**Background**

We supply clock, jewellery and gift shops. Their customers ask for a singing bird box: a small ornamental box, wound with a key, from which a bird rises, sings and disappears again. The shops demonstrate it many times a day. They send repairs to local clockmakers, who have ordinary hand tools and no special parts. We expect to sell 300 a year.

**Goals**

- One push on a control at the front starts the song. The lid opens, and the bird stands up, turns from side to side and moves its beak, wings and tail in time with its voice.
- At the end the bird goes back under the lid, the lid shuts and everything stops without help. A push that is let go too early must not leave it half started.
- The voice glides between notes like a real bird's, and has short chirps and pauses too.
- A song lasts at least 12 seconds. One winding gives at least three songs.
- Winding takes no more than 0.3 N m at the key, so that older customers can do it.

**Constraints**

- Shut, and over everything that sticks out, the box is at most 115 mm wide, 80 mm deep and 50 mm high. It weighs at most 600 g.
- It stands free on a table or shelf, indoors, at 10 to 35 °C. No battery or mains.
- The lid stays shut however the box is held.
- Customers will press on the open lid and on the bird during the song. Nothing may bend or break.
- The key is kept inside the box, where it can be reached without tools.
- It must look like silverware, with rich ornament on all sides.
- A clockmaker can take the works out of the box without unsoldering or cutting anything.
- Cost to make: 1,200 euros at most.

The designer's answer:

**What the song asks of the spring**

I let one turn of the spring barrel play one song. At 24 degrees a second, fully wound, that is 360/24 = 15 s. The mean torque is 0.18 N m, so a song uses 0.18 × 2π = 1.1 J.

The spring is a strip of 8.5 × 0.3 × 1,100 mm in a barrel of 31 mm bore, on an 8 mm core. It fills 330 of 705 mm², about half, which gives the most turns. It peaks at 0.24 N m. A 0.35 mm strip wound equally far would give 0.24 × (0.35/0.3)³ = 0.38 N m, over the key's limit. The bending stress is 240 × 6/(8.5 × 0.3²) = 1,880 MPa, which only hard clock strip bears, so the spring is bought.

**One drum for spring and song**

The song needs five cams: pitch, air, turning, control and stop. A separate cam arbor would be easier to reach, but bellows and whistle take 31 mm of width, the barrel 36 and the train with its fan 19. Another 35 mm stack makes 121 mm, against about 109 inside the widest case allowed. So the cams sit on the barrel, two below and three above. Two screws on unequal radii let each cam go on at one angle only. The shortest notes hold the air valve fully open for 2 degrees, or 0.6 mm of the cam's 17.4 mm radius, which can still be milled.

**Air for a gliding voice**

A row of fixed pipes cannot glide. I use one whistle of 4.5 mm bore with a piston that changes the air column from 5.5 to 17.5 mm. At the lowest note the piston is still 0.4 mm inside the tube.

The windway has 0.45 mm². At 800 Pa air leaves at about 36 m/s, so the whistle takes 16 cm³/s. The pump board is 38.6 × 24.8 mm and swings 15 degrees, sweeping ½ × 38.6² × 0.26 × 24.8 = 4.8 cm³ per chamber and turn. In a slow song of 21 s the crank makes 58/21 = 2.8 turns a second. One chamber then gives 13 cm³/s, too little for the longest notes. Two give 27, before leaks. A sprung reservoir evens out the flow.

The boards are maple and the folds thin leather, stiffened with card. Air runs through drilled ducts, so there are no hoses, and there are no cables.

**Holding the tempo**

The train steps up 10 × 5.8 = 58 times to the crank, which gets at most 240/58 = 4.1 N mm. I estimate that it needs 2.5. A fan takes up what is left over, and sets the speed together with the pump's air.

Driven from the crank by a worm alone, the fan would turn 2.64 times slower and brake the barrel 2.64³ = 18 times less. To make up for that it would have to be about 43 mm across, nearly the whole height allowed. Two pairs of 26 and 16 teeth bring it to about 4,100 rpm, and 21 mm is enough.

The wheel must drive the worm. A single-start thread of this size locks at a friction of 0.16, which oiled brass on steel can reach. Three starts give a 30 degree lead and lock, in the thread alone, only at tan 30° × cos 20° = 0.54.

**Stopping with a feather's force**

A stop at the barrel would have to hold 240/17 = 14 N. At the worm, 1,021 times faster, an arm caught about 7 mm out needs only 240/1,021/7 = 0.03 N, so a light lever does it. The fan and its flywheel are fast on a pipe that a spring presses against the arm. At a stop they slip on, so their swing does not hit arm and lever at once.

The front slide moves about 6 mm and turns the main lever, which raises lid and bird. The lever frees the train, and just after that a latch drops behind it. The other way round, a push let go between the two would leave lid and bird up and the train stopped, which is the half start that the brief forbids. The main lever presses the stop lever's nose 8.8 mm from its own pivot, and at the catch the nose still has 0.45 mm to go. A finger that left the arm with 0.24 mm to go would free the train 0.21/8.8, or 1.4 degrees, after the catch. The finger is therefore 0.6 mm shorter than that, and swings in by 8.5 degrees to reach the arm. It leaves the arm with 0.55 mm to go, and so frees the train 0.10/8.8, or 0.7 degrees, before the catch. A push let go after the catch plays the song, if with the lid only part open at first.

Let go before the catch, the lever falls and the finger drops back into the arm's way, as long as the stop cam's notch lies under the stop lever. A notch of 13 degrees would be left within about a second, and the train would then run on until the groove in the control cam forces the latch against the fallen lever, at about 200 degrees of the barrel. The notch therefore runs from 47 to 170 degrees, which gives 123/24 = 5.1 s. Near the end a groove in the control cam draws the latch away, and the main spring folds the bird and shuts the lid.

**Folding a bird that also turns**

The bird folds back by at least 62.5 degrees and turns through 153. A lever working directly on its post would have to follow the fold. Instead a rack slides along the fold axis itself, its tail in a hollow axle, and turns a pinion on the post. A rod up the hollow post moves beak, wings and tail with 0.6 mm of stroke.

**Fingers on lid and bird**

Rigid links would pass a push straight into levers of 0.8 and 1 mm sheet. The lid is therefore lifted through one torsion spring and the bird through another. The bird's spring gives way at 1.2 N mm, twice the moment of its weight. The main spring holds the lid shut with 4 N mm, against an estimated 2.2 from the lid's weight when the box is upside down.

**Making 300 a year**

- Wall, top, lid, slide figure and the bird's half shells are lost-wax castings in brass, because their relief and free curves would take too long to mill. Solid silver would need some 300 g; at about a euro a gram that is a quarter of the cost aim. The case is silver-plated instead.
- Plates, most levers, grille and flap are laser-cut brass sheet. Stamping dies would never pay at this volume. Folds keep an inside radius.
- Posts, hubs and wheels are turned, and the wheels hobbed. Three of the four train pinions are hardened tool steel, since the first carries 24/1.8 = 13 N on its teeth.
- The beak halves are printed in white resin, which needs no mould.
- Mainspring, screws, standard pins, glass eyes and dyed feather tips are bought.

**Assembly and repair**

The case is soldered bare, then plated. Barrel, train, song levers and bellows go on the bottom plate. The top plate comes down with its levers and is held by three taper pins. Worm and fan follow from the side, then grille, bird and lid. The movement drops into the case, and the slide goes in last, before the top.

For repair, two screws from below free the top. The slide comes out after one pin, and three more screws free the movement. The key lies behind a sprung door in the back.

**Check against the brief**

- Size: met, about 103 × 71 × 44 mm with top and slide figure, against 115 × 80 × 50.
- Mass: 513 g is the design figure, under the limit of 600 g; to be confirmed on the scale.
- Song length: 15 s fully wound, to be tested. An empty reservoir may quicken it by a fifth, to 12.5 s. Not met after broken-off pushes that use up the whole notch: the next song then lasts only (360 - 123)/24 = 9.9 s. From first note to last the voice takes (366 - 80)/24 = 11.9 s, just short even without them, and after them only (366 - 170)/24 = 8.2 s. Larger fan vanes must hold the train below 196/12 = 16.3 degrees a second, also with an empty reservoir; whether the slower pump still feeds the longest notes is to be tested.
- Songs per winding: four estimated, to be tested.
- Winding: 0.24 N m at the spring's peak, under the limit of 0.3; with friction, to be tested.
- One-push start and self-closing: provided for, to be tested.
- Early release: provided for during the train's first 5 s, by the order of release and catch and by the long notch; to be tested, between the two above all, with pushes held for some seconds and with several broken off in a row, as the barrel creeps on at each.
- Gliding voice and chirps: provided for; the range is to be tested.
- Beak, wings, tail and turning: provided for by the cams and the rod, to be tested.
- Lid shut in any position: 4 against 2.2 N mm, to be tested.
- Pressing lid and bird: the lid yields toward shut and the bird toward its fold, to be tested. Not shown the other way: the lid's heel takes a push at the rim 36/2.8 = 13 times over, and the bird bears on a 0.7 mm wire and the lift lever. All three must be calculated for a finger's push before release.
- No battery or mains, standing free, key inside, works removable: met, by the mainspring, the sprung door, and the five screws and one pin above.
- 10 to 35 °C: to be tested, since oil and leather change with it.
- Silver look: met by plating and cast relief on all four walls, top and lid.
- Cost: not costed. Plated brass, laser-cut sheet and shared posts and hubs serve it. Parts and hours must be priced against the 1,200 euros before release.
- Many songs a day: not shown. The mainspring's fatigue at 1,880 MPa and the wear of worm and leather need an endurance run.
- Repair without special parts: screws and pins are standard, but cams, wheels and castings are our own. Which of them we stock as spares is to be settled.

Weak spots, of which the misses stay open:

- Songs slow from about 15 to 21 s as the spring runs down.
- The bird's head clears the shut lid from 62 degrees, only half a degree less than the fold, so the lift lever is set by bending on each box.
- The pitch spring leaves about 0.75/26 = 0.03 N at the piston, which must run very freely.
- Gluing skins and feathers is slow handwork.
- Between the train's release and the latch's catch lie about 0.4 mm of the slide's way. A push held just there for over 5 s, or broken-off pushes that add up to as much, can carry the barrel past the notch and jam the latch. The control cam's outer wall must be recut so that it cannot force the latch against a fallen lever, or the latch's pin must yield.
- At the stop lever's nose this lead is only 0.10 mm, which errors of the cut levers can use up. The lug that the latch catches is therefore set by bending on each box, so that the train starts first.
- Broken-off pushes shorten the next song by as long as the train ran, up to 5.1 s. The slower train has to make up for it.

design.py (build123d, millimetres) builds the pieces and their assembly, and ends with product, the parts list, where each made piece names the folder of its shop programs. Its other words: bodies: what moves as one, the first standing still; joins: how the copies of a body hold; joints: a tree, each at 0 in the pose drawn; flexible: thin and springy; stops: copies that meet at the end of a range; loops: pins that close a linkage; couples: gears, screws, belts and cables; followers: pushed along until they touch; springs: their two ends; order: each copy with the way it comes from, and how far; show: about six seconds of the product at work; beside: lies by the product; pushed: stays until it is moved on; slings: cloth or cord fast to two bodies; bends: pressed aside as the other moves; yearly: how many are made in a year; spec: the ratings, loads, sizes and flows of such a product; drives: what moves each axis; tolerances: datums, sizes and fits that matter, by piece. Part 1 of 6:

FILE: design.py
import functools
import math

from build123d import *


def polar(radius, angle, centre=(0, 0)):
    return (centre[0] + radius * math.cos(math.radians(angle)), centre[1] + radius * math.sin(math.radians(angle)))


def bearing(a, b):
    return math.degrees(math.atan2(b[1] - a[1], b[0] - a[0]))


def swung(point, pivot, angle):
    return polar(math.dist(point, pivot), bearing(pivot, point) + angle, pivot)


def seen(point, origin):
    return (point[0] - origin[0], point[1] - origin[1])


SWEEP = 99  # a corner that is rounded as far as its sides allow
PRESS, SEAM, PLAY, END_PLAY = 0.02, 0.05, 0.1, 0.05  # press fit, soldered seat, drilled pivot hole, shake at a shoulder
SEAT, STUD_D = 2, 2.4  # the levers' posts and the studs are pressed into this reamed hole
PIN, DRIVE_FIT, LEAD_IN = 1, 0.01, 0.3  # a driven pin's hole is reamed so much smaller
STEADY_HOLE, STEADY_IN = 1.02, 2.2  # two steady pins are driven so far into each bracket, and push into the top plate
CROSS_PIN, PIN_TAPER = 0.5, 1 / 50  # a taper pin is pushed into its drilled hole until it wedges, and then snipped to length
SCREW, SCREW_CLEAR, SCREW_CORE = 1.6, 1.8, 1.25
FINE_SCREW, FINE_CLEAR, FINE_CORE, CASE_SCREW, WOOD_PILOT = 1, 1.1, 0.75, 2, 1.1

# Case
CASE_H, CASE_BACK, WALL = 35, 30.75, 1.6
CASE_FRONT = [(0, -30.2), (4.4, -32.3, SWEEP), (15.5, -32.3, SWEEP), (30.5, -29.3, SWEEP), (40.5, -30.75, SWEEP)]
CASE_END = [(48.8, 0), (50, 3, SWEEP), (50.1, 9, SWEEP), (48.8, 19, SWEEP), (49.9, CASE_BACK, 4.2)]
FIELD_Z, FIELD_DEPTH = (5, 30.8), 0.5
RELIEF_DEPTHS, CHASE_W, CHASE_ROOM = (0.05, 0.25), 0.2, 1.1  # high and low ornament, under the bands' face; a leaf has a chased vein for each so much of its width
VINE_Z, VINE_SWING, VINE_PITCH, VINE_DEPTH = 2.7, 0.7, 5.5, 0.15  # engraved round the lower band
FLOOR_Z, FLOOR_T, KEY_HOLE, REBATE = 1.6, 0.8, 7, 1  # the floor lies against the step of a rebate that leaves so much wall
LINER_Y, LINER_Z, LINER_T, LINER_HALF = 21.4, (12.8, 32.6), 0.5, 47.55
DOOR_HINGE, DOOR_TOP, DOOR_T, KNUCKLE_D, KNUCKLE_L = (30.2, 12.3), 28.6, 0.8, 2, 12
DOOR_HALF, DOOR_PIN_L = 1.5 * KNUCKLE_L + 0.15, 3 * KNUCKLE_L
DOOR_WIRE, LINTEL_HALF, LINTEL_Y, DOOR_HOOK_T = 0.9, 19.5, CASE_BACK - WALL - 0.5, 1
DOOR_CATCH, DOOR_SPRING_KNEE = (-13, LINTEL_Y - DOOR_WIRE / 2, 26.6), (7.5, 28.3)
HOOK_HOLD, HOOK_LEAD = 50, 22  # slopes of the door's tooth: it opens with 3 N and shuts with 1.3 N
TOP_SKIRT, TOP_DECK, TOP_T, TOP_BEZEL = 3.6, 6.3, 1.1, (3, 0.9)
TOP_PLAY, TOP_LEDGE, TOP_LIFT, LID_PLAY = 0.3, 0.9, 0.1, 0.9  # round the wall, over its rim, clear of the rim, round the lid
TOP_POSTS, TOP_POST_D, TOP_BOSS, TOP_SOCKET = [(-37.6, 16.8), (41.3, 3)], 4, (5, 1.2), 1.5  # the top stands on two posts, which screws through the floor clamp to the bottom plate
TOP_LIES = (0, 100, TOP_DECK + TOP_T + TOP_BEZEL[1])
SQUARE, KEY_D, KEY_L, KEY_BOW, KEY_T, KEY_TILT = 2.8, 5.5, 9, 12.5, 2, 15.8

# Start slide
SLIDE_Z, KEEPER_SIZE = 26.2, (5, 3.4)
STEM_T, STEM_W, FINGER_W, FINGER_Y, KEEPER_T = 1.5, 4, 1.5, -22.6, 0.5
PAD_X, PAD_Y, PAD_Z = (17.5, 33), (-31.9, -28.2), (24.4, 30.2)
FIGURE_AT, FIGURE_BACK, FIGURE_T, FIGURE_BOW, FIGURE_RUFF = (23.6, PAD_Y[0] - 0.1, 27.6), 0.3, 1.2, 160, 0.12  # the wings bow away from the wall on this radius
FIGURE_NECK = [((-2.7, 0), (3.1, 0), 2.6), ((-2.7, 1.3), (3, 1.3), 2.55), ((-2.6, 2.8), (1.8, 2.3), 2.1), ((-2.2, 4), (1.05, 3.2), 1.65), ((-1.4, 5), (0.9, 3.9), 1.4), ((-0.3, 5.7), (1.1, 4.5), 1.15),
               ((0.6, 5.8), (1.25, 5), 0.7)]  # nape and throat (aside, forward), and half height
FIGURE_BEAK = [((0.1, 5.5), (0.7, 4.8), 0.65), ((0.7, 6.1), (1.3, 5.3), 0.55), ((1.4, 6.3), (1.5, 5.65), 0.38), ((1.9, 5.9), (1.7, 5.65), 0.2)]
FIGURE_LEVEL, FIGURE_EYES, FIGURE_EYE_D = 0.9, [(-0.3, 5.45), (0.8, 4.5)], 0.8
FIGURE_BREAST, FIGURE_TANG = (-0.8, 2.3, 1.8), (1.8, 1.2)  # level, radius and fullness; where the stem's tang starts, and its length
FIGURE_MIDDLE = FIGURE_BACK + 0.7
FIGURE_ARM = [(1.6, 1.5, 0.6), (3.7, 1.9, 0.95), (5.6, 2.1, 0.65), (8, 2.2, 0.6), (10.6, 2.1, 0.7), (12.7, 1.8, 0.6)]  # a wing's leading edge: aside, up, radius

# Frame
PLATE_T = 2
BOTTOM_Z = FLOOR_Z + FLOOR_T
DECK, TOP_Z = BOTTOM_Z + PLATE_T, 24
TOP = TOP_Z + PLATE_T
PLATE_FRONT, PLATE_BACK, PLATE_RIGHT = -25.8, 20, 44.7
TAB_X, TAB_W, TAB_TOP = -44.4, 5.8, 33
PILLARS, PILLAR_D, PILLAR_END, PILLAR_PIN, PILLAR_DOME = [(33.3, -23.3), (42.3, 17.5), (0.8, 17.5)], 4.2, 3.4, 0.8, 1
TOP_PLATE = [(-12.6, PLATE_FRONT), (-4.3, PLATE_FRONT), (-4.3, -21), (-2.7, -21), (-2.7, -10, 1), (1.9, -10, 1), (1.9, -21), (6.8, -21), (6.8, PLATE_FRONT),
             (20.5, PLATE_FRONT), (20.5, -23.8), (25.5, -23.8), (25.5, PLATE_FRONT), (37.4, PLATE_FRONT), (37.4, 2.5), (33, 2.5), (33, 8), (40, 8), (40, 6.8),
             (PLATE_RIGHT, 6.8, 0.6), (PLATE_RIGHT, PLATE_BACK, 0.6), (-6.7, PLATE_BACK), (-6.7, 10), (-12.6, 10)]
TOP_WINDOWS = [((19.8, 8.6), 7.4), ((16.3, -7.1), 5.8)]  # the turning and control followers reach down through these

# Train
FIRST_MESH, SECOND_MESH, BACKLASH = (0.3, 120, 12, 0.3), (0.3, 58, 10, 0.4), 0.03  # module, teeth of the wheel, teeth and shift of the pinion
CRANK = (32.3, -16.1)
SECOND = polar(SECOND_MESH[0] * (SECOND_MESH[1] + SECOND_MESH[2]) / 2, 115, CRANK)
BARREL = polar(FIRST_MESH[0] * (FIRST_MESH[1] + FIRST_MESH[2]) / 2, 166, SECOND)
# A back gear runs the fan at 4100 rpm, where its air takes what the bellows leave over: from the crank to the lay arbor, and back to a pinion that turns loose on the crank's arbor
BACK_MESH, BACK_WHEEL_Z, BACK_HUB, WORM_WHEEL_SEAT = (0.3, 26, 16, 0.2), (13.2, 16), (3.4, 2.5), 3
LAY = polar(BACK_MESH[0] * (BACK_MESH[1] + BACK_MESH[2]) / 2, 213, CRANK)
PIVOT, CRANK_JOURNAL, PIVOT_PLAY, CRANK_SQUARE, WHEEL_SEAT = 1.3, 1.7, 0.04, 1.2, 2.5
WHEEL_Z, WHEEL_T, WHEEL_HUB, RING_Z, ARBOR_END = 4.7, 0.8, (4, 2.5), 18.4, BOTTOM_Z + 0.2
CROSSINGS, CROSSING_D = [polar(5, 72 * k) for k in range(5)], 4.2
WORM_MODULE, WORM_STARTS, WORM_PITCH_D, WORM_WHEEL_TEETH, WORM_WHEEL_T = 0.3, 3, 1.8, 20, 1.5  # a lead angle of 30 degrees, so that the wheel drives the worm
WORM_ANGLE = math.degrees(math.asin(WORM_STARTS * WORM_MODULE / WORM_PITCH_D))
WORM_LEAD = math.pi * WORM_PITCH_D * math.tan(math.radians(WORM_ANGLE))
WORM_Y, WORM_Z = CRANK[1] + (WORM_PITCH_D + WORM_MODULE * WORM_WHEEL_TEETH / math.cos(math.radians(WORM_ANGLE))) / 2, 20
WORM_L, WORM_PIVOT, WORM_POINT, WORM_JOURNAL = 3.8, 0.8, 0.25, 1  # the worm's thrust goes through its point into the end plate; thread, point and pivots take clock oil
BRACKET_Z, BRACKET_CHEEKS, BRACKET_SCREW, BRACKET_PINS = 18, ((28.2, 29.7), (35.4, 36.5)), (35, -7.1), [(31.7, -8.5), (35.4, -4.7)]
END_PLATE_T, END_PLATE_SCREW, BEARING_SEAT, BEARING_FLANGE, BEARING_SCREW = 0.5, 2.3, 2.6, (7.6, 0.5), 2.8  # the screws stand so far over and behind the worm's axis
FAN_X, FAN_W, FAN_R, FAN_VANES, VANE_T, FAN_ANGLE = 38.6, 4.2, 10.5, 8, 0.4, 37
FAN_SLEEVE, VANE_TANG = (4.5, 2.4), (3.8, 1)  # each vane is soldered on the sleeve, and by a tang in a hole of the flywheel, which sets its angle
FLYWHEEL_X, FLYWHEEL_D, FLYWHEEL_T, FAN_PIPE_D = 43.4, 12, 1.6, 1.5
STOP_ARM_X, STOP_ARM_T, STOP_ARM_R, STOP_ARM_W, STOP_ARM_SEAT, STOP_ARM_ANGLE = 37.85, 0.5, 7.6, 0.9, 0.85, 172  # the stop finger catches this arm, which is fast on the worm
FAN_JOURNAL, FLYWHEEL_SEAT, FAN_CUP, FAN_SPRING_L, COLLET = 0.8, 2.8, (2.1, 1.2), 1.6, (2, 0.7)  # sleeve and flywheel ride on a pipe that a spring presses to the arm: at a stop they slip, at 0.2 N mm
DISC_Z, DISC_D, DISC_T, THROW, CRANK_ANGLE = 29.3, 9.2, 1, 3.7, 160
CRANK_PIN, DISC_HOLES = polar(THROW, CRANK_ANGLE, CRANK), [((THROW, 0), PIN), (polar(2.9, 128), 1.5)]

# Barrel
DRUM_Z, DRUM_D, DRUM_BORE, DRUM_END, COVER_D = (9, 20.2), 33.4, 31, 1.2, 31.6
ARBOR_JOURNAL, ARBOR_BEARING, ARBOR_CORE, ARBOR_PLAY = 4, 5, 8, 0.06
MAINSPRING_W, MAINSPRING_T, MAINSPRING_TURNS, MAINSPRING_PITCH = 8.5, 0.3, 18, 0.62
HOOK_SEAT, HOOK_NECK, HOOK_HEAD, HOOK_EYE, HOOK_Z, HOOK_ANGLES = 1, 1.3, 1.9, 2, 14.6, (-25, -155)
CAM_T, CAM_SEAT, CAM_SCREWS = 1, 7, [polar(5.4, 0), polar(4.7, 150)]  # by these two screws a cam goes on at one angle only, and only right side up
COVER_KEY, COVER_NOTCH, COVER_PRY = 90, (15.6, 0.8), (15.4, 2)  # a pin in the barrel's rim takes the cover's notch, which times the song to the bird; the prising notch lies opposite
PITCH_CAM_Z, AIR_CAM_Z = 6, 8
STOP_CAM_Z, TURN_CAM_Z, CONTROL_CAM_Z = (DRUM_Z[1] + k * CAM_T for k in range(3))
STOP_CAM_R, CONTROL_CAM_R, CONTROL_CAM_T, CONTROL_GROOVE, CONTROL_RECESS = 17.2, 11.9, 1.5, 1.1, (13.4, 0.7)  # the recess takes the screws' heads
RATCHET_TEETH, RATCHET_R, RATCHET_Z, RATCHET_T = 18, (3.1, 3.8), TOP + END_PLAY, 0.8  # low and small: the flap sinks over it
RATCHET_LAND, CLICK_DROP = 3.5, 0.12  # degrees of each crest; room for the click to fall in behind a tooth
CLICK, CLICK_STUD = (4.5, 3.9), (1.2, 9.3)

# Levers on the top plate; angles count anticlockwise from the pose as drawn. The lug, the blades and the lift lever's tail are set by bending
LEVER_T, LEVER_Z, LATCH_Z, LIFT_Z = 0.8, TOP + 0.3, TOP + 1.4, TOP + 2.3
POST_D, POST_PLAY, HUB_SEAT, HUB_FLANGE, HUB_NECK, HUB_L, HUB_BEVEL = 1.5, 0.03, 2.6, 4.4, 2.8, 2.8, 0.5
MAIN_T, MAIN_Z, MAIN_HUB_L, MAIN_FLANGE, MAIN_WIRE, MAIN_WIRE_OFF = 1, TOP + 0.2, 4, (5.2, 1.7), 0.8, 1.6  # the main spring is seated in a hole through the flange
MAIN_SPOT = (-1.5, 1.5)  # floor and diameter of the spot face on which that hole's drill starts
MAIN_STUD = (-10, 7.6)
MAIN, STOP, TURN, LATCH, LIFT = (30.3, 11.9), (35.5, -2.4), (24.3, 2.2), (17.5, -15.4), (12.5, -18.6)
MAIN_PUSHED, MAIN_OPEN, MAIN_SHUT, SLIDE_CLEAR = 2.9, 2.2, -5.9, 0.4  # the slide pushes the lever past the latch; shut, the lever bears on the lid's tail and stays clear of the slide
MAIN_NOSE, MAIN_NOSE_R, MAIN_EDGE, MAIN_RISE_X, MAIN_RISE_ANGLE = (27.2, -25.8), 0.8, 32.9, 19.5, 55
FINGER_X, FINGER_END = (swung(MAIN_NOSE, MAIN, angle)[0] - MAIN_NOSE_R - FINGER_W - gap for angle, gap in ((MAIN_SHUT, SLIDE_CLEAR), (MAIN_PUSHED, 0)))
SLIDE_TRAVEL = FINGER_END - FINGER_X
LUG, LUG_W, LUG_H, LUG_R, LIFT_PINS = (26.5, -15.6), 1, 2.9, 0.8, [(27.7, -21.9), (28.3, -24.3)]
LIFT_LAW, LIFT_PLAY = [(3.3, 0), (0, 0), (-3.4, 6.25), (-6.6, 6.25)], 0.05  # main lever, lift lever; between the tail and its pins
LATCH_IN, LATCH_OUT, LATCH_FACE = 10, -10, (-14.5, -11.6, -4.6, 1.6)  # its end: the wide step, the ramp, the part-open step
FOLLOWER_D, CONTROL_FOLLOWER, TURN_FOLLOWER = 1.2, (16.2, -7), (17.5, 8)
FOLLOWER_L, FOLLOWER_TIP, FOLLOWER_SHOULDER, FOLLOWER_HEAD = 4.7, 1.3, 2.2, (1.8, 0.25)  # it hangs so far under its lever, and is riveted against a shoulder
TURN_SWING, BLADE_AT, BLADE_TILT, BLADE_TOP = -15.55, (25.3, -10.9), 12, 31.8
STOP_NOSE_R, STOP_NOSE_GAP = 0.9, 0.45  # the main lever frees the train at -0.7 degrees, just before the latch catches at 0
STOP_NOSE = (MAIN_EDGE + STOP_NOSE_GAP + STOP_NOSE_R, 3.2)
STOP_TIP, STOP_IN, STOP_HOOK, STOP_TAIL_W = (36.8, -13), 8.5, (35.5, 5.4), 1.5  # the finger, which the stop arm draws further in, and its swing; the tail that hooks down past the plate
STOP_BLADE_Z = (20.45, 21.85)  # under the plate the tail reaches to the stop cam, which keeps the finger out from the notch's end until the song is over; before that the main lever does
FOOT_T, STOP_FOOT, TURN_FOOT = 1, (38.6, 16.7), (21.1, -9.8)

# Song levers between the plates; the paddle and the pins are set by bending
PITCH, PITCH_NOSE, PITCH_PIN, PITCH_SWING = (10, -23.5), (14.2, -17.5), (-16, -21.5), 13.3
AIR, AIR_NOSE, AIR_PIN, AIR_LIFT = (18, -23), (21.1, -15), (-1.5, -25.1), 0.6
NOSE_R, SONG_STUD = 0.5, (29, -24)

# The song, in degrees of the barrel from the pose as drawn
NOTES = [(80, 84), (91, 95), (102, 122), (129, 131), (138, 140), (147, 149), (156, 158), (166, 192), (199, 202), (209, 212), (219, 222),
         (230, 262), (269, 271), (278, 280), (287, 289), (297, 322), (329, 332), (339, 342), (350, 366)]
TUNE = [(-6, 0), (8, 0), (20, -1), (84, -1), (92, -0.4), (98, -0.4), (118, 1), (132, 1), (139, 0.6), (146, 1), (158, 1), (168, -0.3), (178, 0.5), (188, -0.6),
        (200, 0.3), (210, -0.3), (220, -1), (232, -1), (258, 1), (272, 1), (281, 0.4), (290, 0.9), (298, 0), (308, 0.7), (322, -1), (336, -1)]  # -1 lowest, 1 highest note
DANCE = [(-6, 0), (4, 0), (28, 1), (76, 1), (104, 0.1), (116, 0.1), (142, 0.8), (152, 0.8), (180, 0), (194, 0), (212, 0.45), (226, 0.45), (240, 0.8), (252, 0.8),
         (276, 0.15), (290, 0.15), (314, 0.7), (328, 0.7)]  # 0 facing right, 1 facing left to fold
SEQUENCE = [(-30, LATCH_IN), (-6, 0), (28, 0), (37, LATCH_OUT), (44, LATCH_OUT), (45, LATCH_IN)]  # the latch's angle on the groove's inner wall: it is ready to catch again before the train stops
RESTRAINT = [(-40, LATCH_IN), *SEQUENCE[:2], (26, LATCH_OUT), (150, LATCH_OUT), (235, 0)]  # and on the outer wall, which holds it back while the lid sinks to part open
STOP_NOTCH = (47, 170, 182)  # the stop lever drops, begins to rise, is out: a push broken off stops the train before the groove forces the latch in

# Bellows: lengths run along the pump board from its hinge, offsets count to its left
PUMP_HINGE, PUMP_ANGLE, PUMP_T, PUMP_L = (-23.3, 11.5), 17.5, 3, 38.6
BELLOWS_Z, FOLD_GAP, SKIN_T, SKIN_LAP, TUCK_LAP = (5.2, 30), 1.1, 0.05, 0.4, 1  # a skin laps so far onto a board's edge, and a tuck onto its two gussets
SIDE_BOARD_T, RESERVOIR_T, BOARD_BACK = 2.5, 2, 6.6
RIGHT_BOARD_X, CHEST_X, CHEST_Y = (-20.7, -18.2), -7, (12, 19.5)
# The skins fold like a paper bag: at each corner a tuck, a triangle of spare skin folded double, lies between the side gusset and the end gusset, and draws out as the chamber opens
PUMP_FOLD, RESERVOIR_FOLD = 6.6, 3.4  # depth of the shut folds: they span gaps of 13.3 and 6.9, and the boards open to 11.2 and 5.5
SIDE_FOLD_W, TUCK_W, END_FOLD_W, LIP_R = 0.7, 0.45, 0.25, 0.2  # in a shut corner the three folds lie one within the other; a skin rolls out over its board with this radius
OPEN_FOLD, OPEN_TUCK, VALLEY = 6, 12, 0.55  # the open chamber's end crease and its tucks' points lie so far in; slope of its side folds
HINGE_T, KERF, PATCH_LAP = 0.5, 1.4, 1.2
RIB_T, RIB_MARGIN = 0.1, 0.3  # a rib of card stiffens each leg of a gusset, and stays so far from its creases; the tucks have none
LINK_AT, INTAKE_AT, INTAKE_D, PORT_D, PORT_Z = 28.6, 25.6, 1.8, 2, 18
DUCT_Y, DUCT_SLANT, DELIVERY_AT = 15, 30, 14
FLAP_D, FLAP_NECK, FLAP_FREE, FLAP_TAB = 3.8, 1.6, 6, 2.6  # a valve is glued by its tab only, so far from its port
SPILL_AT, SPILL_Z, SPILL_D, SPILL_W = 2.5, 24, 2.5, 4.5
SPILL_LAND, SPILL_GLUED = 2.5, 3  # from the hole to the strap's fold, and each glued end: the hole opens at 3.6 degrees of the reservoir and is clear at 5.4
LINK_Z, LINK_DROP, LINK_BUSH = 30.8, 0.5, 2.4
CHEST_SCREWS, FLANGE_SCREWS = [(-20.3, 15.8), (-11, 15.8)], [(-15.6, 7.6), (-10.2, 21.2)]

# Whistle and air valve
WHISTLE_AT, WHISTLE_D, WHISTLE_BORE, WHISTLE_END = (-14.6, 17.5), 5.5, 4.5, -13.9
MOUTH_Y, MOUTH_DEPTH, LIP_ANGLE, WINDWAY = 8, 1, 30, 0.3
PISTON_Y, PISTON_L = -3.5, 4  # its stroke spans over an octave, and all of the piston stays in the tube at the lowest note
RAIL_Y, RAIL_L, RAIL_ANGLE = -28.5, 24, -22  # soldered along the tube, it guides the outer end of the piston's rod
GASKET_T, GASKET_SQUEEZE, FLANGE_T = 0.5, 0.1, 1
VALVE_AT, VALVE_SEAT_Y, VALVE_ROOM, VALVE_THROAT, VALVE_OPEN = (-11.5, 10.7), 14.3, 4.5, 2, 0.8
PALLET_D, PALLET_T, PLUG_T, ROD_D, PADDLE_Y, GUIDE_Y = 3.4, 0.8, 1.2, 0.8, -22, -12

# Carrier and rocker
LIFT_AXIS, FOLD = (-13.5, 31), 64.5  # the linkage folds the bird 62.5 degrees at least; its head clears the shut lid from 62
RACK_MODULE, POST_TEETH, POST_SHIFT, RACK_W, RACK_T, RACK_BORE, RACK_TAIL = 0.3, 10, 0.2, 1.5, 1, 1.9, -4.1
RACK_STEP, RACK_SHANK, RACK_NECK, RACK_SPUR, RACK_HEAD = 15.3, -0.2, 0.3, -1.6, (26.4, 27.4)  # the turn lever's blade lies in the neck, between the spur and the head
KNOB_Y, KNOB_R, BLADE_EDGE, BLADE_LIP = 1.2, 0.4, -1.85, (-3, 0.75)  # the blade pushes this knob, and its lip reaches under the neck for it when the bird is folded
POST_OFFSET = RACK_W / 2 + RACK_MODULE * (POST_TEETH / 2 + POST_SHIFT - 1)
CARRIER_R, CARRIER_HALF, CARRIER_LEFT, PINION_ROOM = 4, 1.9, -5.2, 4
AXLE_D, AXLE_SPIGOT, AXLE_END, AXLE_FLOOR = 3, 2.7, 2, -12
CRANK_HUB_X, CRANK_HUB_D, LIFT_CRANK_X, LIFT_CRANK_D, LIFT_CRANK_ANGLE = (-15.4, -12.5), 3.6, -13.5, 0.8, 15
HUB_CUP, HUB_WINDOW = (2.9, 1.2), 0.8  # the hub's cup holds the lift spring, and is cut away so far under the axis for its leg
LIFT_HOOK_X, LIFT_FINGER, LIFT_OVERRUN, LIFT_WIRE, LIFT_COIL = (-17, -15.9), 0.8, 0.08, 0.25, 1.25  # the lift lever's finger folds the bird, and raises it through that spring
BIRD_POST_D, BIRD_PIVOT, BIRD_POST_TOP, PUSH_ROD_D, STROKE, FOOT_Z = 2.2, 1.8, 11.7, 0.7, 0.6, -3.5
BIRD_SLEEVE, BIRD_FLAT = (4.4, 7.4), (0.8, 2)  # the shells reach down the post to this height, and a flat on its top sets their heading
COLLAR_SCREWS = [(side * 2.9, 0) for side in (1, -1)]
BEARER_X, BEARER_TOP = (-12.4, CARRIER_LEFT - 0.1), 33.5
BEARER_SCREW, BEARER_PINS = (-9.2, -13.8), [(-10.8, -10), (-6.5, -13.5)]
BEARER_FRONT, UPRIGHT_D, UPRIGHT_Z, UPRIGHT_X, UPRIGHT_TIP = -16, 0.7, 32.2, (-11.8, -6.3, -5.1), (-1.2, -15.4)  # a cranked wire on the bracket's front: the raised carrier rests on its tip, which is set by bending
ROCKER_AXIS, ROCKER_X, ROCKER_KNOB_Z = (-24, 27.7), -1.9, 14
BLOCK_X, BLOCK_Y, BLOCK_TOP, BLOCK_SCREW = (-12.6, -4.3), (-26.1, -21.9), 29.6, (-9, -20.2)

# Bird: x to the beak, z from the lift axis; drawn while a note sounds
HEADING = -27
BIRD_ROWS = [((-4.8, 11.9), (-4.8, 15.7), 1.5), ((-3.2, 11.2), (-3.4, 16.8), 1.95), ((-0.6, 10.6), (-1.3, 17.7), 2.35), ((2.6, 10.5), (0.9, 18.5), 2.5), ((5.9, 11.8), (3, 19.4), 2.5),
             ((8.3, 14.5), (4.6, 20.5), 2.35), ((9.3, 16.9), (5.9, 21.7), 2.15), ((9.8, 18.2), (7.6, 22.5), 2.05), ((10.2, 18.8), (9.4, 22.2), 1.7), ((10.5, 19.1), (10.4, 21.4), 1.1)]  # belly, back, half width
EYE_AT, EYE_D = (8.9, 1.65, 20.9), 1.2
BIRD_ROOM = [(-6, 13.2), (-4.2, 12.8), (-1.3, BIRD_POST_TOP), (1.4, BIRD_POST_TOP), (5, 12.8), (7.6, 16.6), (8.5, 18.2), (11, 18.2), (11, 20.8), (9.3, 21.35), (8.9, 20.2), (7.6, 19.9), (6, 19.9),
             (3.2, 18.2), (-1.4, 16.5), (-3.2, 16), (-3.2, 17.5), (-6, 17.5)]
BIRD_ROOM_HALF, WING_ROOM, WING_ROOM_HALF = 0.8, [(0.2, 12.6, 0.8), (4.4, 12.9, 0.8), (6.8, 16.2, 0.8), (5.4, 18.2, 0.8), (0.2, 16.3, 0.5)], 1.3
YOKE_T, BIRD_PIN, BIRD_PIN_L, WING_PIN_L, TAIL_PIVOT = 0.6, 0.5, 3, 2, (-1.9, 15)
BEAK_PIVOT, BEAK_KNOB, BEAK_T, BEAK_OPEN = (8.6, 19.2), (6.4, 18.5), 1.4, 16.5
GAPE, BEAK_DIP, BILLS = (9.8, 20.25), 18, {1: (3.2, 0.7, 0.55, 0.2), -1: (2.9, 0.6, 0.45, 0.15)}  # length, radii at root and tip, and the axis' height over the gape
WING_ROOT, WING_ARBOR_L, WING_CRANK, WING_SPREAD = (3.3, 0.7, 15.7), 2.75, 2, 17
WING_LEAN, WING_TOE, FOIL_T, TAIL_RISE, TAIL_DROP = 22, 8, 0.3, 9, 17
WING_BUSH = (1.2, 0.8)

# Plumage: dyed feather tips, glued on in rows from the tail to the beak. Their finest barbs are left out
FEATHER_T, FEATHER_QUICK = 0.04, 0.1  # each is glued so far from its root
FEATHERS = {"Body feather": (3.4, 1.9, 30, 4), "Back feather": (3.6, 1.5, 80, 4), "Mantle feather": (3.4, 1.5, 80, 3), "Breast feather": (2.8, 1.8, 30, 4), "Head feather": (2.1, 1.5, 4, 3)}  # length, width, radii along and across
QUILLS = {"Wing quill": (6.4, 1.2), "Covert": (3.4, 1.5), "Tail quill": (4.6, 1.1)}
PLUMAGE = [("Body feather", 1.2, 3, (135,)), ("Body feather", 1.6, 3, (50,)), ("Back feather", 1.9, 3, (24,)), ("Body feather", 2.5, 4, (44,)), ("Back feather", 2.7, 4, (25,)),
           ("Body feather", 3.4, 3, (46,)), ("Back feather", 3.5, 5, (26,)), ("Body feather", 4.1, 2, (125, 158)), ("Mantle feather", 4.4, 7, (24, 46)), ("Breast feather", 4.7, 2, (102, 130, 160)),
           ("Breast feather", 5.3, 4, (84, 118, 154)), ("Body feather", 5.4, 11, (26, 54)), ("Breast feather", 6, 7, (72, 104, 146)), ("Breast feather", 6.7, 9, (112,)),
           ("Head feather", 6.5, 11, (36,)), ("Head feather", 6.9, 12, (56,)), ("Head feather", 7.3, 5, (36,)), ("Head feather", 8.1, 3, (28,))]  # on each half: the row, how far they stand off, and degrees from the spine
SPINE = [("Mantle feather", row, lift) for row, lift in ((2.6, 4), (3.4, 5), (4.2, 7), (5.1, 14))] + [("Head feather", row, lift) for row, lift in ((6, 12), (6.6, 3), (7.2, 3), (7.8, 3), (8.4, 3))]
WING_FAN = [("Covert", (0.8, 0.1), 268), ("Covert", (0, -0.3), 252), ("Covert", (-0.9, -0.5), 236), ("Covert", (-1.6, -0.4), 224), ("Wing quill", (-0.8, 0.7), 215), ("Wing quill", (-1.6, 0.8), 207),
            ("Wing quill", (-2.2, 1), 199), ("Wing quill", (-2.7, 1.3), 192), ("Covert", (-0.7, 1.4), 190), ("Covert", (1, 1.5), 186), ("Covert", (1.1, 1.2), 210), ("Covert", (1.1, 1), 236)]  # root and direction, from the lowest up
TAIL_FAN, TAIL_ROOT = (-14, 14, -7, 7, 0), -5.8

# Grille, flap and lid
OVAL_Y, GRILLE_R, GRILLE_Z, GRILLE_T, VEIN = -1.5, (22.3, 16.8), 37.4, 0.8, (0.16, 0.3)
GRILLE_SCREWS = [(-10.8, -10), (10.8, -10), (0, 12.4)]
LID_HINGE, LID_R, LID_CROWN, LID_DOME_R, LID_T, LID_ANGLE, LID_OPEN = (17.2, 38.9), (23, 17.25), 5.5, (60, 32), 1, 50, 80
LID_RIM, LID_RIM_R, LID_SEAT, LID_RELIEF = (1.8, 1.1), 0.9, 2.8, 0.4  # the rim's width, height and radius, and the width of the face that it shuts on
LID_PIN_D, LID_PIN_SEAT, LID_KNUCKLE, LID_ARM_T, HINGE_HALF = 1.75, 1.7, 1.4, 1.5, 4.3  # two knuckles between two ears, with the lid's spring between them
LEAF_L, TONGUE, LID_BOSS, LID_HEEL = 6.4, 2.1, (5.5, 16.6, 3), (1.2, 2.8)  # the leaves are silver-brazed into a boss on the lid, under gas; the left one's heel lands on the post so far behind the hinge
LID_PUSH, PUSH_PIN_D, PUSH_PIN_X, ARM_Z = (17.3, 36.6), 1.2, (0.6, 6.2), 34.2  # the main lever's arm passes 2.2 under the grille, and its pin is cranked up to the lid's tail
LID_POST_X, LID_POST_Y, LID_POST_SCREW, LID_POST_PINS = (-6.5, -2.5), (11.2, 20.9), (-4.5, 15.8), [(-4.5, 12.8), (-4.5, 18.8)]
BEAM_BACK, BEAM_Z, EAR_FRONT, EAR_ROOT = 13.9, 35.5, 13.7, 14.8  # a beam reaches from the post over the main lever's arm, and carries the right ear
EAR_X = (HINGE_HALF + END_PLAY, -LID_POST_X[0])
FLAP_HINGE, FLAP_ARBOR_D, FLAP_ARM_X, FLAP_DROP = (19.2, 34.8), 1.5, -7.6, 23.4
BIRD_HOLE = [(-16, 6), (-13.5, 9.6), (-9, 11), (-4.8, 10), (-2, 6.6), (1.5, 4.3), (5.5, 2.3), (10, 1.1), (15, 0.2), (17.4, -2.6), (17, -5.8), (13, -7.2), (9, -7.7), (5.5, -10),
             (3, -12.5), (3, -15.6), (0, -17), (-3, -15.6), (-3.2, -12), (-6.6, -8.5), (-8.6, -4), (-9.7, 0.5), (-10.7, 2.3)]  # it leaves the folding bird's beak room to pass
FLAP_EDGE = [(-14.6, 6.2), (-12.6, 8.4), (-9, 9.6), (-5.2, 8.8), (-2.4, 6.1), (1.2, 3.8), (5.3, 1.8), (9.9, 0.6), (14.8, -0.3), (16.8, -2.7), (16.5, -5.3), (12.9, -6.6), (8.8, -7.1),
             (6, -8.2), (1.9, -8.2), (1.9, -4.8), (-1.9, -4.8), (-1.9, -8.2), (-6, -8.2), (-8, -3.9), (-9.1, 0.7), (-10.6, 3.9)]

# Ornament: each scroll or leaf is a row of points along its middle, with its width there
FRONT_HIGH = [
    [(2.2, 5.5, 0.9), (4.2, 9.6, 2), (4.4, 17.8, 0)], [(4.7, 9, 0.3), (6.3, 13.6, 1.1), (9.8, 15.7, 1.3), (11.6, 15.5, 1.2), (12.2, 14.2, 1), (11.3, 13.4, 0.8), (10.4, 14, 0.9)],
    [(5.7, 15.4, 0), (7.7, 18.8, 1.6), (11, 21.6, 0.7), (13.7, 23.2, 1.6), (16, 24.9, 0)], [(9, 20.6, 0), (11.1, 25.1, 1.2), (9.9, 28.6, 0)],
    [(15.2, 26, 0), (10.2, 29, 0.8), (5.2, 29.7, 0.9), (3.3, 27.2, 1.3), (5, 24.6, 0.9), (7.2, 24.7, 0.8), (7.9, 26.4, 0.9)], (6.7, 26.4, 2.1),
    [(18.4, 8, 0), (15, 11.5, 1), (10.5, 12.2, 1.3), (7.7, 9.6, 1.7), (9, 6.5, 1.6), (11.5, 6.3, 1.3), (12.1, 8.4, 1.1)], (11.1, 7.9, 2),
    [(24.2, 19.9, 0.3), (20.2, 20.1, 0.9), (17.4, 16.6, 0.7), (16.8, 12.4, 0.9), (18.7, 8.4, 1), (23, 6.3, 1.3), (27.4, 5.8, 0.9), (31.2, 6.3, 1.3), (34.6, 8.2, 0)],
    [(21.8, 10.5, 0.3), (20.5, 12.5, 1), (20.8, 14.9, 0)], [(21.6, 14.3, 0), (20.2, 16.9, 1.1), (20.1, 19.6, 0)], [(24.2, 18.6, 2), (23.6, 15, 3.8), (27.3, 10.9, 0)], (26, 18.8, 2.7),
    [(26, 15.8, 1.8), (30, 12.6, 1.5), (35.6, 9.3, 0)], [(26.6, 19.9, 0.6), (29.7, 17.6, 0.9), (31, 13, 0)], [(18.4, 23, 1.2), (20.8, 25.4, 4.6), (22.4, 27.8, 2.2)],
    [(18.8, 27, 0.8), (16.4, 28, 1.1), (15.2, 26.4, 0.9)], (16, 26.3, 1.5), [(24.2, 24.3, 1.5), (30, 24.5, 1), (35.6, 25, 1), (37.1, 24.3, 0.8), (36.8, 23.1, 0)],
    [(29.2, 25.4, 0.5), (30.9, 26.7, 1.3), (32.3, 27.9, 0)], [(24.6, 25.5, 0.6), (25.9, 26.8, 1.8), (27.4, 27.7, 0)],
    [(17.3, 21.5, 0), (23, 22.9, 0.7), (29, 21.7, 0.6), (33, 18.4, 0.8), (33.5, 15.6, 1), (32.9, 14.7, 0.9), (32.2, 14.7, 0.7)],
    [(33.1, 22.6, 0), (36, 22.3, 1.2), (41, 21.8, 0.6), (44, 21.6, 0.6), (47.2, 22.1, 0)], [(35.2, 20.5, 0), (36.9, 15.6, 0.9), (35.6, 10.3, 0.8)],
    [(36.8, 21.7, 0.3), (39.2, 20.4, 0.6), (41, 18.7, 0.6)], [(41.2, 16.6, 0), (42.5, 15.3, 1.2), (43.5, 14.3, 1.1)], [(41.9, 18, 0), (43.7, 16.9, 1.4), (44.7, 15.5, 1.1)],
    [(41.3, 14.2, 0), (42.2, 12.4, 1.7), (43, 10.2, 0)], [(44.1, 14.4, 0), (45.4, 12.5, 1.6), (46, 10, 0)], [(41.8, 11.2, 0), (40.8, 10, 0.9), (39.8, 10.9, 1.1)],
    [(44.2, 22.5, 0), (46.5, 25.6, 1.5), (44.4, 29.3, 1.7), (41, 29.3, 1.8), (39.7, 27.2, 1.3), (40.9, 26, 0.9), (42.3, 26.8, 0.7)], (41.7, 27.1, 1.7),
    [(39.4, 30.3, 0), (37, 28.7, 0.6), (34.6, 28.1, 0.7), (33.7, 28.7, 0.7), (34, 29.5, 0.7)], (34.4, 29.2, 1.3), [(0.9, 20.4, 0.5), (2.2, 21.8, 1.3), (3.5, 21.7, 0)],
    [(22, 6.8, 0.4), (18, 7.8, 1.2), (14.3, 8.7, 0)]]
FRONT_LOW = [
    [(3.9, 9.2, 0.6), (3.6, 12.4, 1.2), (2.9, 14.9, 0)], [(1.7, 10.5, 0.6), (2.2, 12, 1.4), (2.2, 14.2, 0)], [(1.6, 21.2, 0.6), (2.1, 22.5, 1.1), (2.2, 24, 0)],
    [(5.8, 13.6, 0.3), (7.4, 16.4, 1.4), (9.9, 17.6, 0)], [(7.4, 15.2, 0.5), (8.9, 16.1, 1.2), (10.1, 17, 0)],
    [(8.4, 17.9, 0.6), (12.5, 19.5, 1.4), (16, 19, 1.5), (17.2, 17.8, 1.1), (16, 16.7, 0)], [(10.6, 19.6, 0.4), (13, 20.9, 1.4), (15, 21.9, 0)],
    [(14.4, 19.6, 0.5), (15.8, 20, 1), (16.5, 21.1, 0)], [(11, 21.2, 0.4), (11.9, 22.1, 0.9), (12.3, 23.5, 0)], [(7.9, 19.2, 0.7), (8.2, 21.8, 1.4), (7.4, 24.4, 0)],
    [(7.9, 20.8, 0.4), (7.1, 22, 0.9), (6.7, 23.5, 0)], [(10.8, 25, 0.4), (9.5, 26.7, 1.3), (9.2, 28.9, 0)], [(6.6, 26.6, 0.9), (6.1, 27.6, 1), (6.3, 28.6, 0)],
    [(10.5, 11.9, 1), (10.8, 10.6, 1.6), (10.4, 9, 0)], [(8, 11, 0.6), (8.9, 12.5, 1), (10.1, 13.3, 0)], [(11.4, 8.2, 0.8), (11.8, 9.1, 1), (11.6, 10.1, 0)],
    [(18.3, 9.2, 0), (17.8, 12.6, 0.8), (19, 15.1, 1.2)], [(20.4, 6.6, 0), (17, 6.6, 1.2), (14.8, 6.6, 1.7)], [(15.2, 6.9, 0.7), (14.4, 7.5, 0.8), (13.5, 7.4, 0)],
    [(23.3, 6.5, 1), (22.1, 8.2, 1.6), (21.4, 10.2, 0)], [(26, 6, 0.7), (24.5, 7.1, 1.2), (23.9, 8.8, 0)], [(29.4, 6.2, 0.6), (28.2, 7.1, 1.6), (27.8, 8.7, 0)],
    [(30, 6.4, 0.4), (31.7, 7.4, 1), (32.3, 8.5, 0)], (21.6, 12.8, 1.8), (20.9, 17.9, 1.6), [(19.4, 19.6, 0.4), (20.3, 20.3, 0.9), (20.8, 21.4, 0)],
    [(23.9, 17.8, 0.9), (23.3, 18.8, 0.9), (23.2, 20, 0)], [(22, 10.3, 0), (25.4, 9.5, 1.7), (29.1, 9.5, 0)], [(25.8, 15.2, 1.1), (26.4, 13.2, 1.4), (27.6, 11.7, 0)],
    [(27.2, 14.2, 0.9), (28.1, 11.9, 1.2), (29, 10, 0)], [(28.6, 13.2, 0.7), (30.1, 10.7, 1.5), (32, 8.8, 0)], [(30.8, 10.7, 0.6), (36.5, 8.5, 1.3), (42.4, 7.5, 0)],
    [(18.4, 27.2, 0.8), (14, 28.2, 1.3), (10.4, 30.3, 0)], [(18.6, 27.6, 0.7), (15.6, 28.9, 1.2), (13.2, 30.4, 0)], [(18.9, 27.5, 0.6), (17.4, 29, 1.2), (16.4, 30.4, 0)],
    [(19.2, 27.2, 0.7), (19.2, 28.6, 1), (19.6, 30, 0)], [(16.4, 22.1, 0.4), (17.2, 23.7, 1.7), (17.5, 25.9, 0)], [(23.6, 25.2, 0.6), (30, 25.5, 1.1), (35.4, 26.2, 0)],
    [(27, 25.4, 0.5), (28.3, 26.5, 1.3), (29.2, 27.9, 0)], [(33, 18.8, 0.5), (34.6, 17.9, 1.6), (35.3, 16, 0)], [(30.6, 21.3, 0), (33.4, 20.4, 1.4), (35.3, 21.1, 0)],
    [(26, 22.7, 0), (31, 22.2, 0.6), (35, 21.6, 0.6)], [(35.7, 19.8, 0.5), (37.3, 17.1, 0.7), (38.1, 14.6, 0.7), (39.1, 14, 0.6), (39.7, 14.9, 0.6)], (39.2, 15.2, 1.2),
    [(41.2, 18.9, 0.4), (40.3, 16.8, 0.8), (42, 14.2, 0)], [(41.3, 18.8, 0.8), (44.9, 17.6, 1), (47.3, 14, 0)], [(43.5, 13.8, 0), (44.1, 11, 0.9), (45.5, 7.2, 0)],
    [(36.6, 22.7, 0), (41, 22.8, 0.5), (44, 23.2, 0.5)], [(42.8, 23.1, 0.5), (43.7, 23.9, 1.6), (43, 25.4, 0)], [(41.6, 23, 0.6), (41.5, 24, 1.2), (42.2, 25.3, 0)],
    [(38, 29.4, 0.3), (36.7, 29.5, 1), (35.8, 30.5, 0)]]
FRONT_MIDDLE = [[(0, 18, 0.4), (0, 23.4, 3.2), (0, 28.4, 0)], [(0, 5.6, 0.5), (0, 12.6, 2.4), (0, 17.6, 0)]]
END_HIGH = [
    [(0.9, 6, 0.5), (4.2, 15.6, 2.4), (5.3, 22.4, 2.4), (4.5, 27.2, 1.4), (2.6, 29.4, 0.7)], (2.6, 28.6, 1.4),
    [(5.6, 9, 0), (7.1, 17, 0.9), (10.4, 25.4, 0.6), (16, 28.8, 1.1), (22.8, 27.5, 1.3), (26.2, 22.8, 1.3), (25.2, 17.6, 0.6)],
    [(19, 13.2, 0), (14.9, 16.2, 0.9), (14.3, 20.3, 0.7), (17.3, 22.8, 0.6), (20.7, 21, 0.6)], (21.4, 18, 1.7), [(20.4, 14.6, 0.5), (19.4, 11.6, 1.7), (17.2, 8.6, 0)],
    [(23.2, 14.6, 0.5), (24.7, 12, 1.7), (26.8, 9.8, 0)], [(4, 6, 0), (9, 6.4, 1.1), (13.4, 6.8, 1.4)], (13.9, 7.2, 2.2)]

END_LOW = [
    [(7.6, 19, 0.3), (8.8, 25, 1.5), (8.2, 29.6, 0)], [(8.7, 22, 0.3), (9.9, 26, 1.1), (10.4, 29.4, 0)], [(6.6, 13.4, 0.4), (8.7, 17.5, 1.6), (10.4, 21, 0)],
    [(6, 10.6, 0.4), (8.3, 13.8, 1.4), (10.6, 15.8, 0)], [(19, 27.8, 0.4), (22.6, 25, 1.6), (23.5, 21.4, 0)], [(17, 28, 0.4), (18.9, 26, 1.5), (20.4, 24.2, 0)],
    [(15.2, 15.6, 0.3), (13.3, 20.2, 1.2), (14, 26.6, 0)], [(13.6, 22.2, 0.4), (14.8, 24.2, 1.1), (15.6, 26.2, 0)], [(17, 14.6, 0.3), (15.7, 17.8, 1.2), (17.2, 21, 0)],
    [(17.6, 13.8, 0.4), (13.8, 14.2, 1.5), (10.4, 13.2, 0)], [(14.8, 14.8, 0.5), (12.9, 16.2, 1), (11.9, 18, 0)], [(20.9, 20.8, 0.6), (19.6, 17.6, 1.1), (20.6, 14.6, 0.8)],
    [(21.4, 20.8, 0.6), (23.2, 17.7, 1.2), (23, 14.6, 0.6)], [(21.7, 15.6, 0.5), (22, 11.9, 1.5), (21.6, 8.6, 0)], [(7.2, 6.5, 0.5), (8.4, 8.4, 1.3), (9.2, 10.6, 0)],
    [(9.2, 6.8, 0.5), (10.4, 9, 1.4), (11.2, 11.6, 0)], [(14.2, 7.2, 0.6), (15.7, 9, 1.4), (16.4, 11.2, 0)], [(2.6, 6, 0.4), (4.6, 8.2, 1.1), (5.2, 11.6, 0)],
    [(21.6, 28.4, 0), (25, 28.2, 0.7), (26.8, 29.4, 1.1)]]
END_MIDDLE = [[(0, 5.6, 0.5), (0, 17, 2.8), (0, 27, 0)]]
LID_LEAVES = [  # three points along each, and its width
    ((0.4, 7.9), (4.2, 6.2), (5.4, 1.2), 0.9), ((5.2, 3.4), (3.9, -1), (0.2, -2.7), 0.8), ((0.8, 8), (1.7, 9.9), (2.9, 11.4), 1), ((1.8, 7.8), (3.3, 9.1), (5.2, 9.9), 0.9),
    ((4.2, 8.2), (10.6, 9.7), (17.4, 6.4), 1.3), ((5.6, 6.4), (10.2, 7.7), (15.4, 6.7), 1), ((5.4, 10.8), (9.2, 11.3), (13.4, 10), 0.8), ((5.8, 4.6), (7.4, 5.8), (10, 6.1), 1),
    ((7.6, -2.8), (13.2, 1), (20.6, 0.4), 0.8), ((8.6, -3.2), (13.6, 0.1), (19.6, -0.4), 0.6), *(((x + 0.9, y + 1.3), (x, y), (x - 1.5, y - 1.5), 1.3) for x, y in ((11.4, -2.6), (13.2, -1.7), (14.9, -1.4), (16.6, -1.4), (18.2, -1.5))),
    ((9.8, -6), (13.6, -4), (18.2, -4.1), 0.8), *(((x + 0.7, y + 1.6), (x, y), (x - 1.5, y - 1.8), 1) for x, y in ((10.4, -7.4), (11.9, -6.6), (13.2, -6.1), (14.5, -5.9), (15.8, -5.8))),
    ((4.4, -3), (6.8, -2.6), (8, -5.4), 0.9), ((8, -4), (6.6, -6.2), (4.4, -5), 0.7), ((4.6, -7.2), (7.4, -6.9), (8.8, -9.6), 1), ((8.6, -8.4), (6.8, -10.2), (4.6, -9), 0.7),
    ((0.8, -7.2), (2.8, -7.8), (4.4, -10.2), 1.2), ((0.6, -9.2), (2.2, -10), (3.6, -11.4), 0.9), ((1.8, -3.6), (3.2, -4.4), (3.8, -6.6), 0.9),
    ((-0.4, -12.9), (4.6, -11.9), (10.6, -11), 0.9), ((8, -11.4), (12.6, -9.6), (16.4, -8.4), 0.9), ((5.2, -12.2), (6.6, -13), (6.2, -14.4), 0.7),
    ((9.2, 4.2), (10.2, 3), (12, 2), 0.9), ((12.6, 2.4), (14, 2.2), (15.6, 1.6), 0.8), ((13.2, 5.6), (14.8, 5.6), (16.8, 5.2), 0.8), ((5.6, -1.4), (6.8, -0.6), (9.4, -0.2), 0.9)]
LID_BERRIES, LID_FLOWERS = [(6.2, -4.3, 1.3), (6.7, -8.5, 1.3), (15.7, -8, 1.3), (19.6, 3.4, 1), (20.1, 1.9, 0.9)], [(7.6, 2.3, 3), (12.1, 4.4, 2.6), (16.9, 3.1, 2.8)]  # centre and diameter
LID_CARTOUCHE, LID_ROSE, LID_PALM = (0, 2.6, 7.6), (0, -5.1, 3.2), ((0, 7.8), (0, 10), (0, 12.2), 1.2)
GRILLE_SCROLLS = [
    [(-19.4, 2.1, 1.2), (-20.3, 3.6, 1.1), (-18.8, 5.2, 1.1), (-16.2, 5, 1.1), (-14.6, 2.4, 1.1)], [(-20.4, 6.3, 0.8), (-18.4, 7, 1.4), (-16, 5.9, 0.8)],
    [(-18, 10, 0.8), (-17.2, 8.4, 1.1), (-15, 8.9, 0.9)], [(-18.2, 3.5, 0.9), (-16.5, 2.9, 1.5), (-16, 1, 1)], [(-16.6, -1, 0.9), (-15.4, 1.4, 1.5), (-12.8, 2.4, 1.3)],
    [(-13.6, 2.4, 1), (-12.2, 1, 1.3), (-12.6, -1, 0.8)], (-16, -3.9, 2.7), [(-16.6, -4.6, 1.1), (-17, -2.4, 1.1), (-14.8, -1, 1.1), (-11.6, -1.8, 1.2), (-9.9, -5, 1.1), (-11, -7.9, 1.1), (-13.8, -7.4, 1.5)],
    [(-13, -1.8, 0.9), (-12.4, -4, 1.5), (-13.4, -6.6, 1.3)], [(-21.6, -2.6, 0.9), (-20.6, -0.6, 1.7), (-18.9, -1, 1.2)],
    [(-21, -4.4, 1), (-19, -4.6, 1.6), (-17.8, -7.6, 1), (-16.6, -11, 1), (-13, -11.8, 1.1), (-10.6, -10.6, 1.1), (-8.6, -7, 1)], [(-17.4, -8, 0.7), (-15.4, -7.6, 1.2), (-13.6, -7.6, 1)],
    [(-13.9, -10.2, 1.3), (-12.6, -9.4, 1.6), (-11, -10, 1.2)], [(-9.4, -9.6, 0.8), (-11.6, -12.2, 1.2), (-12.8, -14.2, 1.3)], [(-9.2, -10.4, 0.8), (-10.4, -13.2, 1.2), (-10.2, -15.6, 1.3)],
    [(-8.8, -9, 0.9), (-8.4, -13.6, 1.2), (-6, -16.4, 1), (-4.6, -15.8, 1.2), (-5.2, -14.8, 1.6)], [(-8.2, -9.6, 0.8), (-7, -11.8, 1.3), (-5.4, -12.2, 1.3)],
    [(3.8, -13.4, 0.9), (4.6, -15.8, 1.1), (7, -16, 1.1), (9.2, -14, 1.1), (10.4, -11, 1), (13.6, -8.8, 1.1), (17.4, -8.4, 1.1)], [(4, -12.6, 0.8), (6.4, -13.4, 1.3), (9.2, -12.4, 0.9)],
    [(10.6, -11, 1), (10.8, -13.4, 1.3), (12.6, -14.4, 1.2)], [(12, -10.6, 1), (14.4, -9.6, 1), (16.6, -10.6, 1.6)], [(12.6, -14.4, 0.8), (13.4, -12.6, 1.2), (12.4, -11, 0.9)], [(6, -10.2, 0.9), (8.4, -9.6, 1.3), (10.6, -10.2, 1)],
    [(15, 0.8, 0.9), (18.8, -1.8, 1.2), (20.2, -5, 1.1), (19.6, -6.8, 1.1), (17.4, -7.4, 1.2)], [(16, 1, 0.8), (18.8, 0.6, 1.2), (20.9, -0.2, 1.8)],
    [(11.8, 10.4, 0.9), (11.4, 6, 1.1), (13.4, 2.6, 1.2), (17, 1.4, 1.1), (19.8, 3.2, 1.1), (19.8, 5.6, 1.2), (18, 5.8, 1.7)], [(15, 2.2, 0.8), (16.2, 4, 1.3), (18, 5.4, 1)],
    [(13, 11, 0.9), (13, 8.4, 1), (15, 7, 1.1), (17, 8.2, 1.1), (16.6, 9.8, 1.5)], [(15, 7, 0.9), (14.4, 5.4, 1.2), (12.8, 5.4, 1.2)], [(8.6, 1.8, 0.9), (8.2, 4.2, 1.3), (10.6, 7, 1)],
    [(-1.6, 9.6, 1.2), (1.2, 6.2, 1.2), (5, 4.4, 1.1), (9, 6, 1.1), (11.6, 9.6, 0.9)], [(9, 2.2, 0.9), (10.8, 2.8, 1.1), (11.8, 4.6, 0.8)],
    [(2.6, 12.2, 0.9), (1.6, 8.4, 1.1), (3.8, 5.2, 1)], [(3.2, 8, 1), (4.8, 8.6, 1.2), (5.6, 6.4, 1.1), (7.4, 6.4, 1.1), (9, 7.6, 0.9)], [(5, 9, 0.9), (7.6, 9, 1.3), (10.6, 9.6, 1)],
    [(-4.6, 10.8, 0.9), (-2.4, 10.4, 1.2), (-1, 9, 1.3)], [(-13, 11.4, 0.9), (-9, 12.9, 1.2), (-4.5, 13.4, 1.1), (-0.6, 12.4, 1.2), (1.6, 10, 1)], [(0, 14.8, 0.8), (3.4, 12.8, 1.2), (7, 11.2, 1.1), (9.6, 11.2, 1.1), (11, 12.6, 1)],
    [(5.4, 14.4, 0.9), (6.6, 13, 1.3), (8.6, 13.4, 1.2)], [(4.4, 12.2, 0.8), (4.2, 10.4, 1.2), (5, 8.8, 0.9)], [(-7.4, 11, 0.8), (-6.6, 12.2, 1.2), (-7.6, 14, 0.8)]]
FLAP_SCROLLS = [
    [(-13.4, 5.6, 0.9), (-11.8, 6, 1.5), (-11.2, 4.6, 1.5)], [(-6, 8, 0.9), (-8.2, 6.2, 1.3), (-8, 4.6, 1.3)], (-7.4, 5.2, 2.1), [(-9.4, 1.6, 0.9), (-6, 3.6, 1.3), (-1.6, 3.2, 1.1), (-0.6, 0.4, 1.1), (-1.6, -2.4, 1)],
    [(-5, 3.4, 0.9), (-5.6, 1, 1.5), (-4, -1.6, 1.2)], [(-3.8, 2.6, 0.8), (-2.4, 0.8, 1.2), (-2.8, -1, 1.2)], [(-8.6, -0.6, 0.9), (-6.6, -1, 1.3), (-4.4, -3.4, 1.2), (-4.2, -5.6, 1.2), (-5, -7.6, 0.9)],
    [(-0.8, -2, 0.9), (1.2, -0.4, 1.2), (3.6, -1.4, 1.1), (3.6, -3.4, 1.1), (2, -3.6, 1.4)], [(3.4, 2, 0.8), (4.8, -1, 1.2), (4.4, -4.6, 1.1)], [(-4.2, -3, 0.9), (-1.4, -3.2, 1.2), (2, -3.8, 1)],
    [(4, -7.4, 0.9), (5.8, -3.6, 1.2), (9.4, -2, 1.2), (12, -3.4, 1.1), (11.2, -5.4, 1.3)], [(6.4, -7.2, 0.9), (7.6, -4.6, 1.3), (9.2, -4, 1.3)], [(10, -0.2, 0.8), (13.4, -2, 1.2), (13.2, -6, 1)], [(-7.6, -4.4, 0.8), (-6, -4.4, 1.2), (-4.4, -5, 0.9)]]
FIGURE_QUILLS = [[(2, 1.1, 1.2), (7.4, 1.3, 1.5), (12.1, 0.9, 1.1)], [(2, 0.3, 1), (7, 0.2, 1.4), (11, -0.3, 1.1)], [(2, -0.3, 1), (6, -0.7, 1.4), (9.3, -1.4, 1.1)], [(1.8, -0.8, 1), (4.9, -1.5, 1.3), (7.1, -2.3, 1.1)],
                 [(1.4, -1.1, 1), (3.4, -2, 1.3), (4.8, -2.9, 1.1)], [(0.9, -1.2, 1), (1.5, -2.8, 1.3), (2, -4.1, 1.1)], [(0.25, -1.2, 0.7), (0.45, -3, 1), (0.7, -4.7, 1.1)]]
FIGURE_COVERTS = [[(2.2, y, 0.5), (x - 1.5, y - drop / 2, 0.9), (x, y - drop, 0)] for x, y, drop in ((7, 1.1, 0.3), (6.2, 0.3, 0.7), (5.2, -0.5, 1.1))]
FIGURE_HACKLES = [((-0.5, 5.3), 222), ((0, 4.9), 240), ((0.4, 4.5), 265), ((-1.5, 4.5), 240), ((-0.9, 4.3), 255), ((-0.3, 4), 272), ((0.3, 3.5), 292), ((0.9, 3.3), 305),
                  ((-2, 3.5), 262), ((-1.4, 3.45), 268), ((-0.75, 3.4), 278)]  # the neck's feathers: root and direction
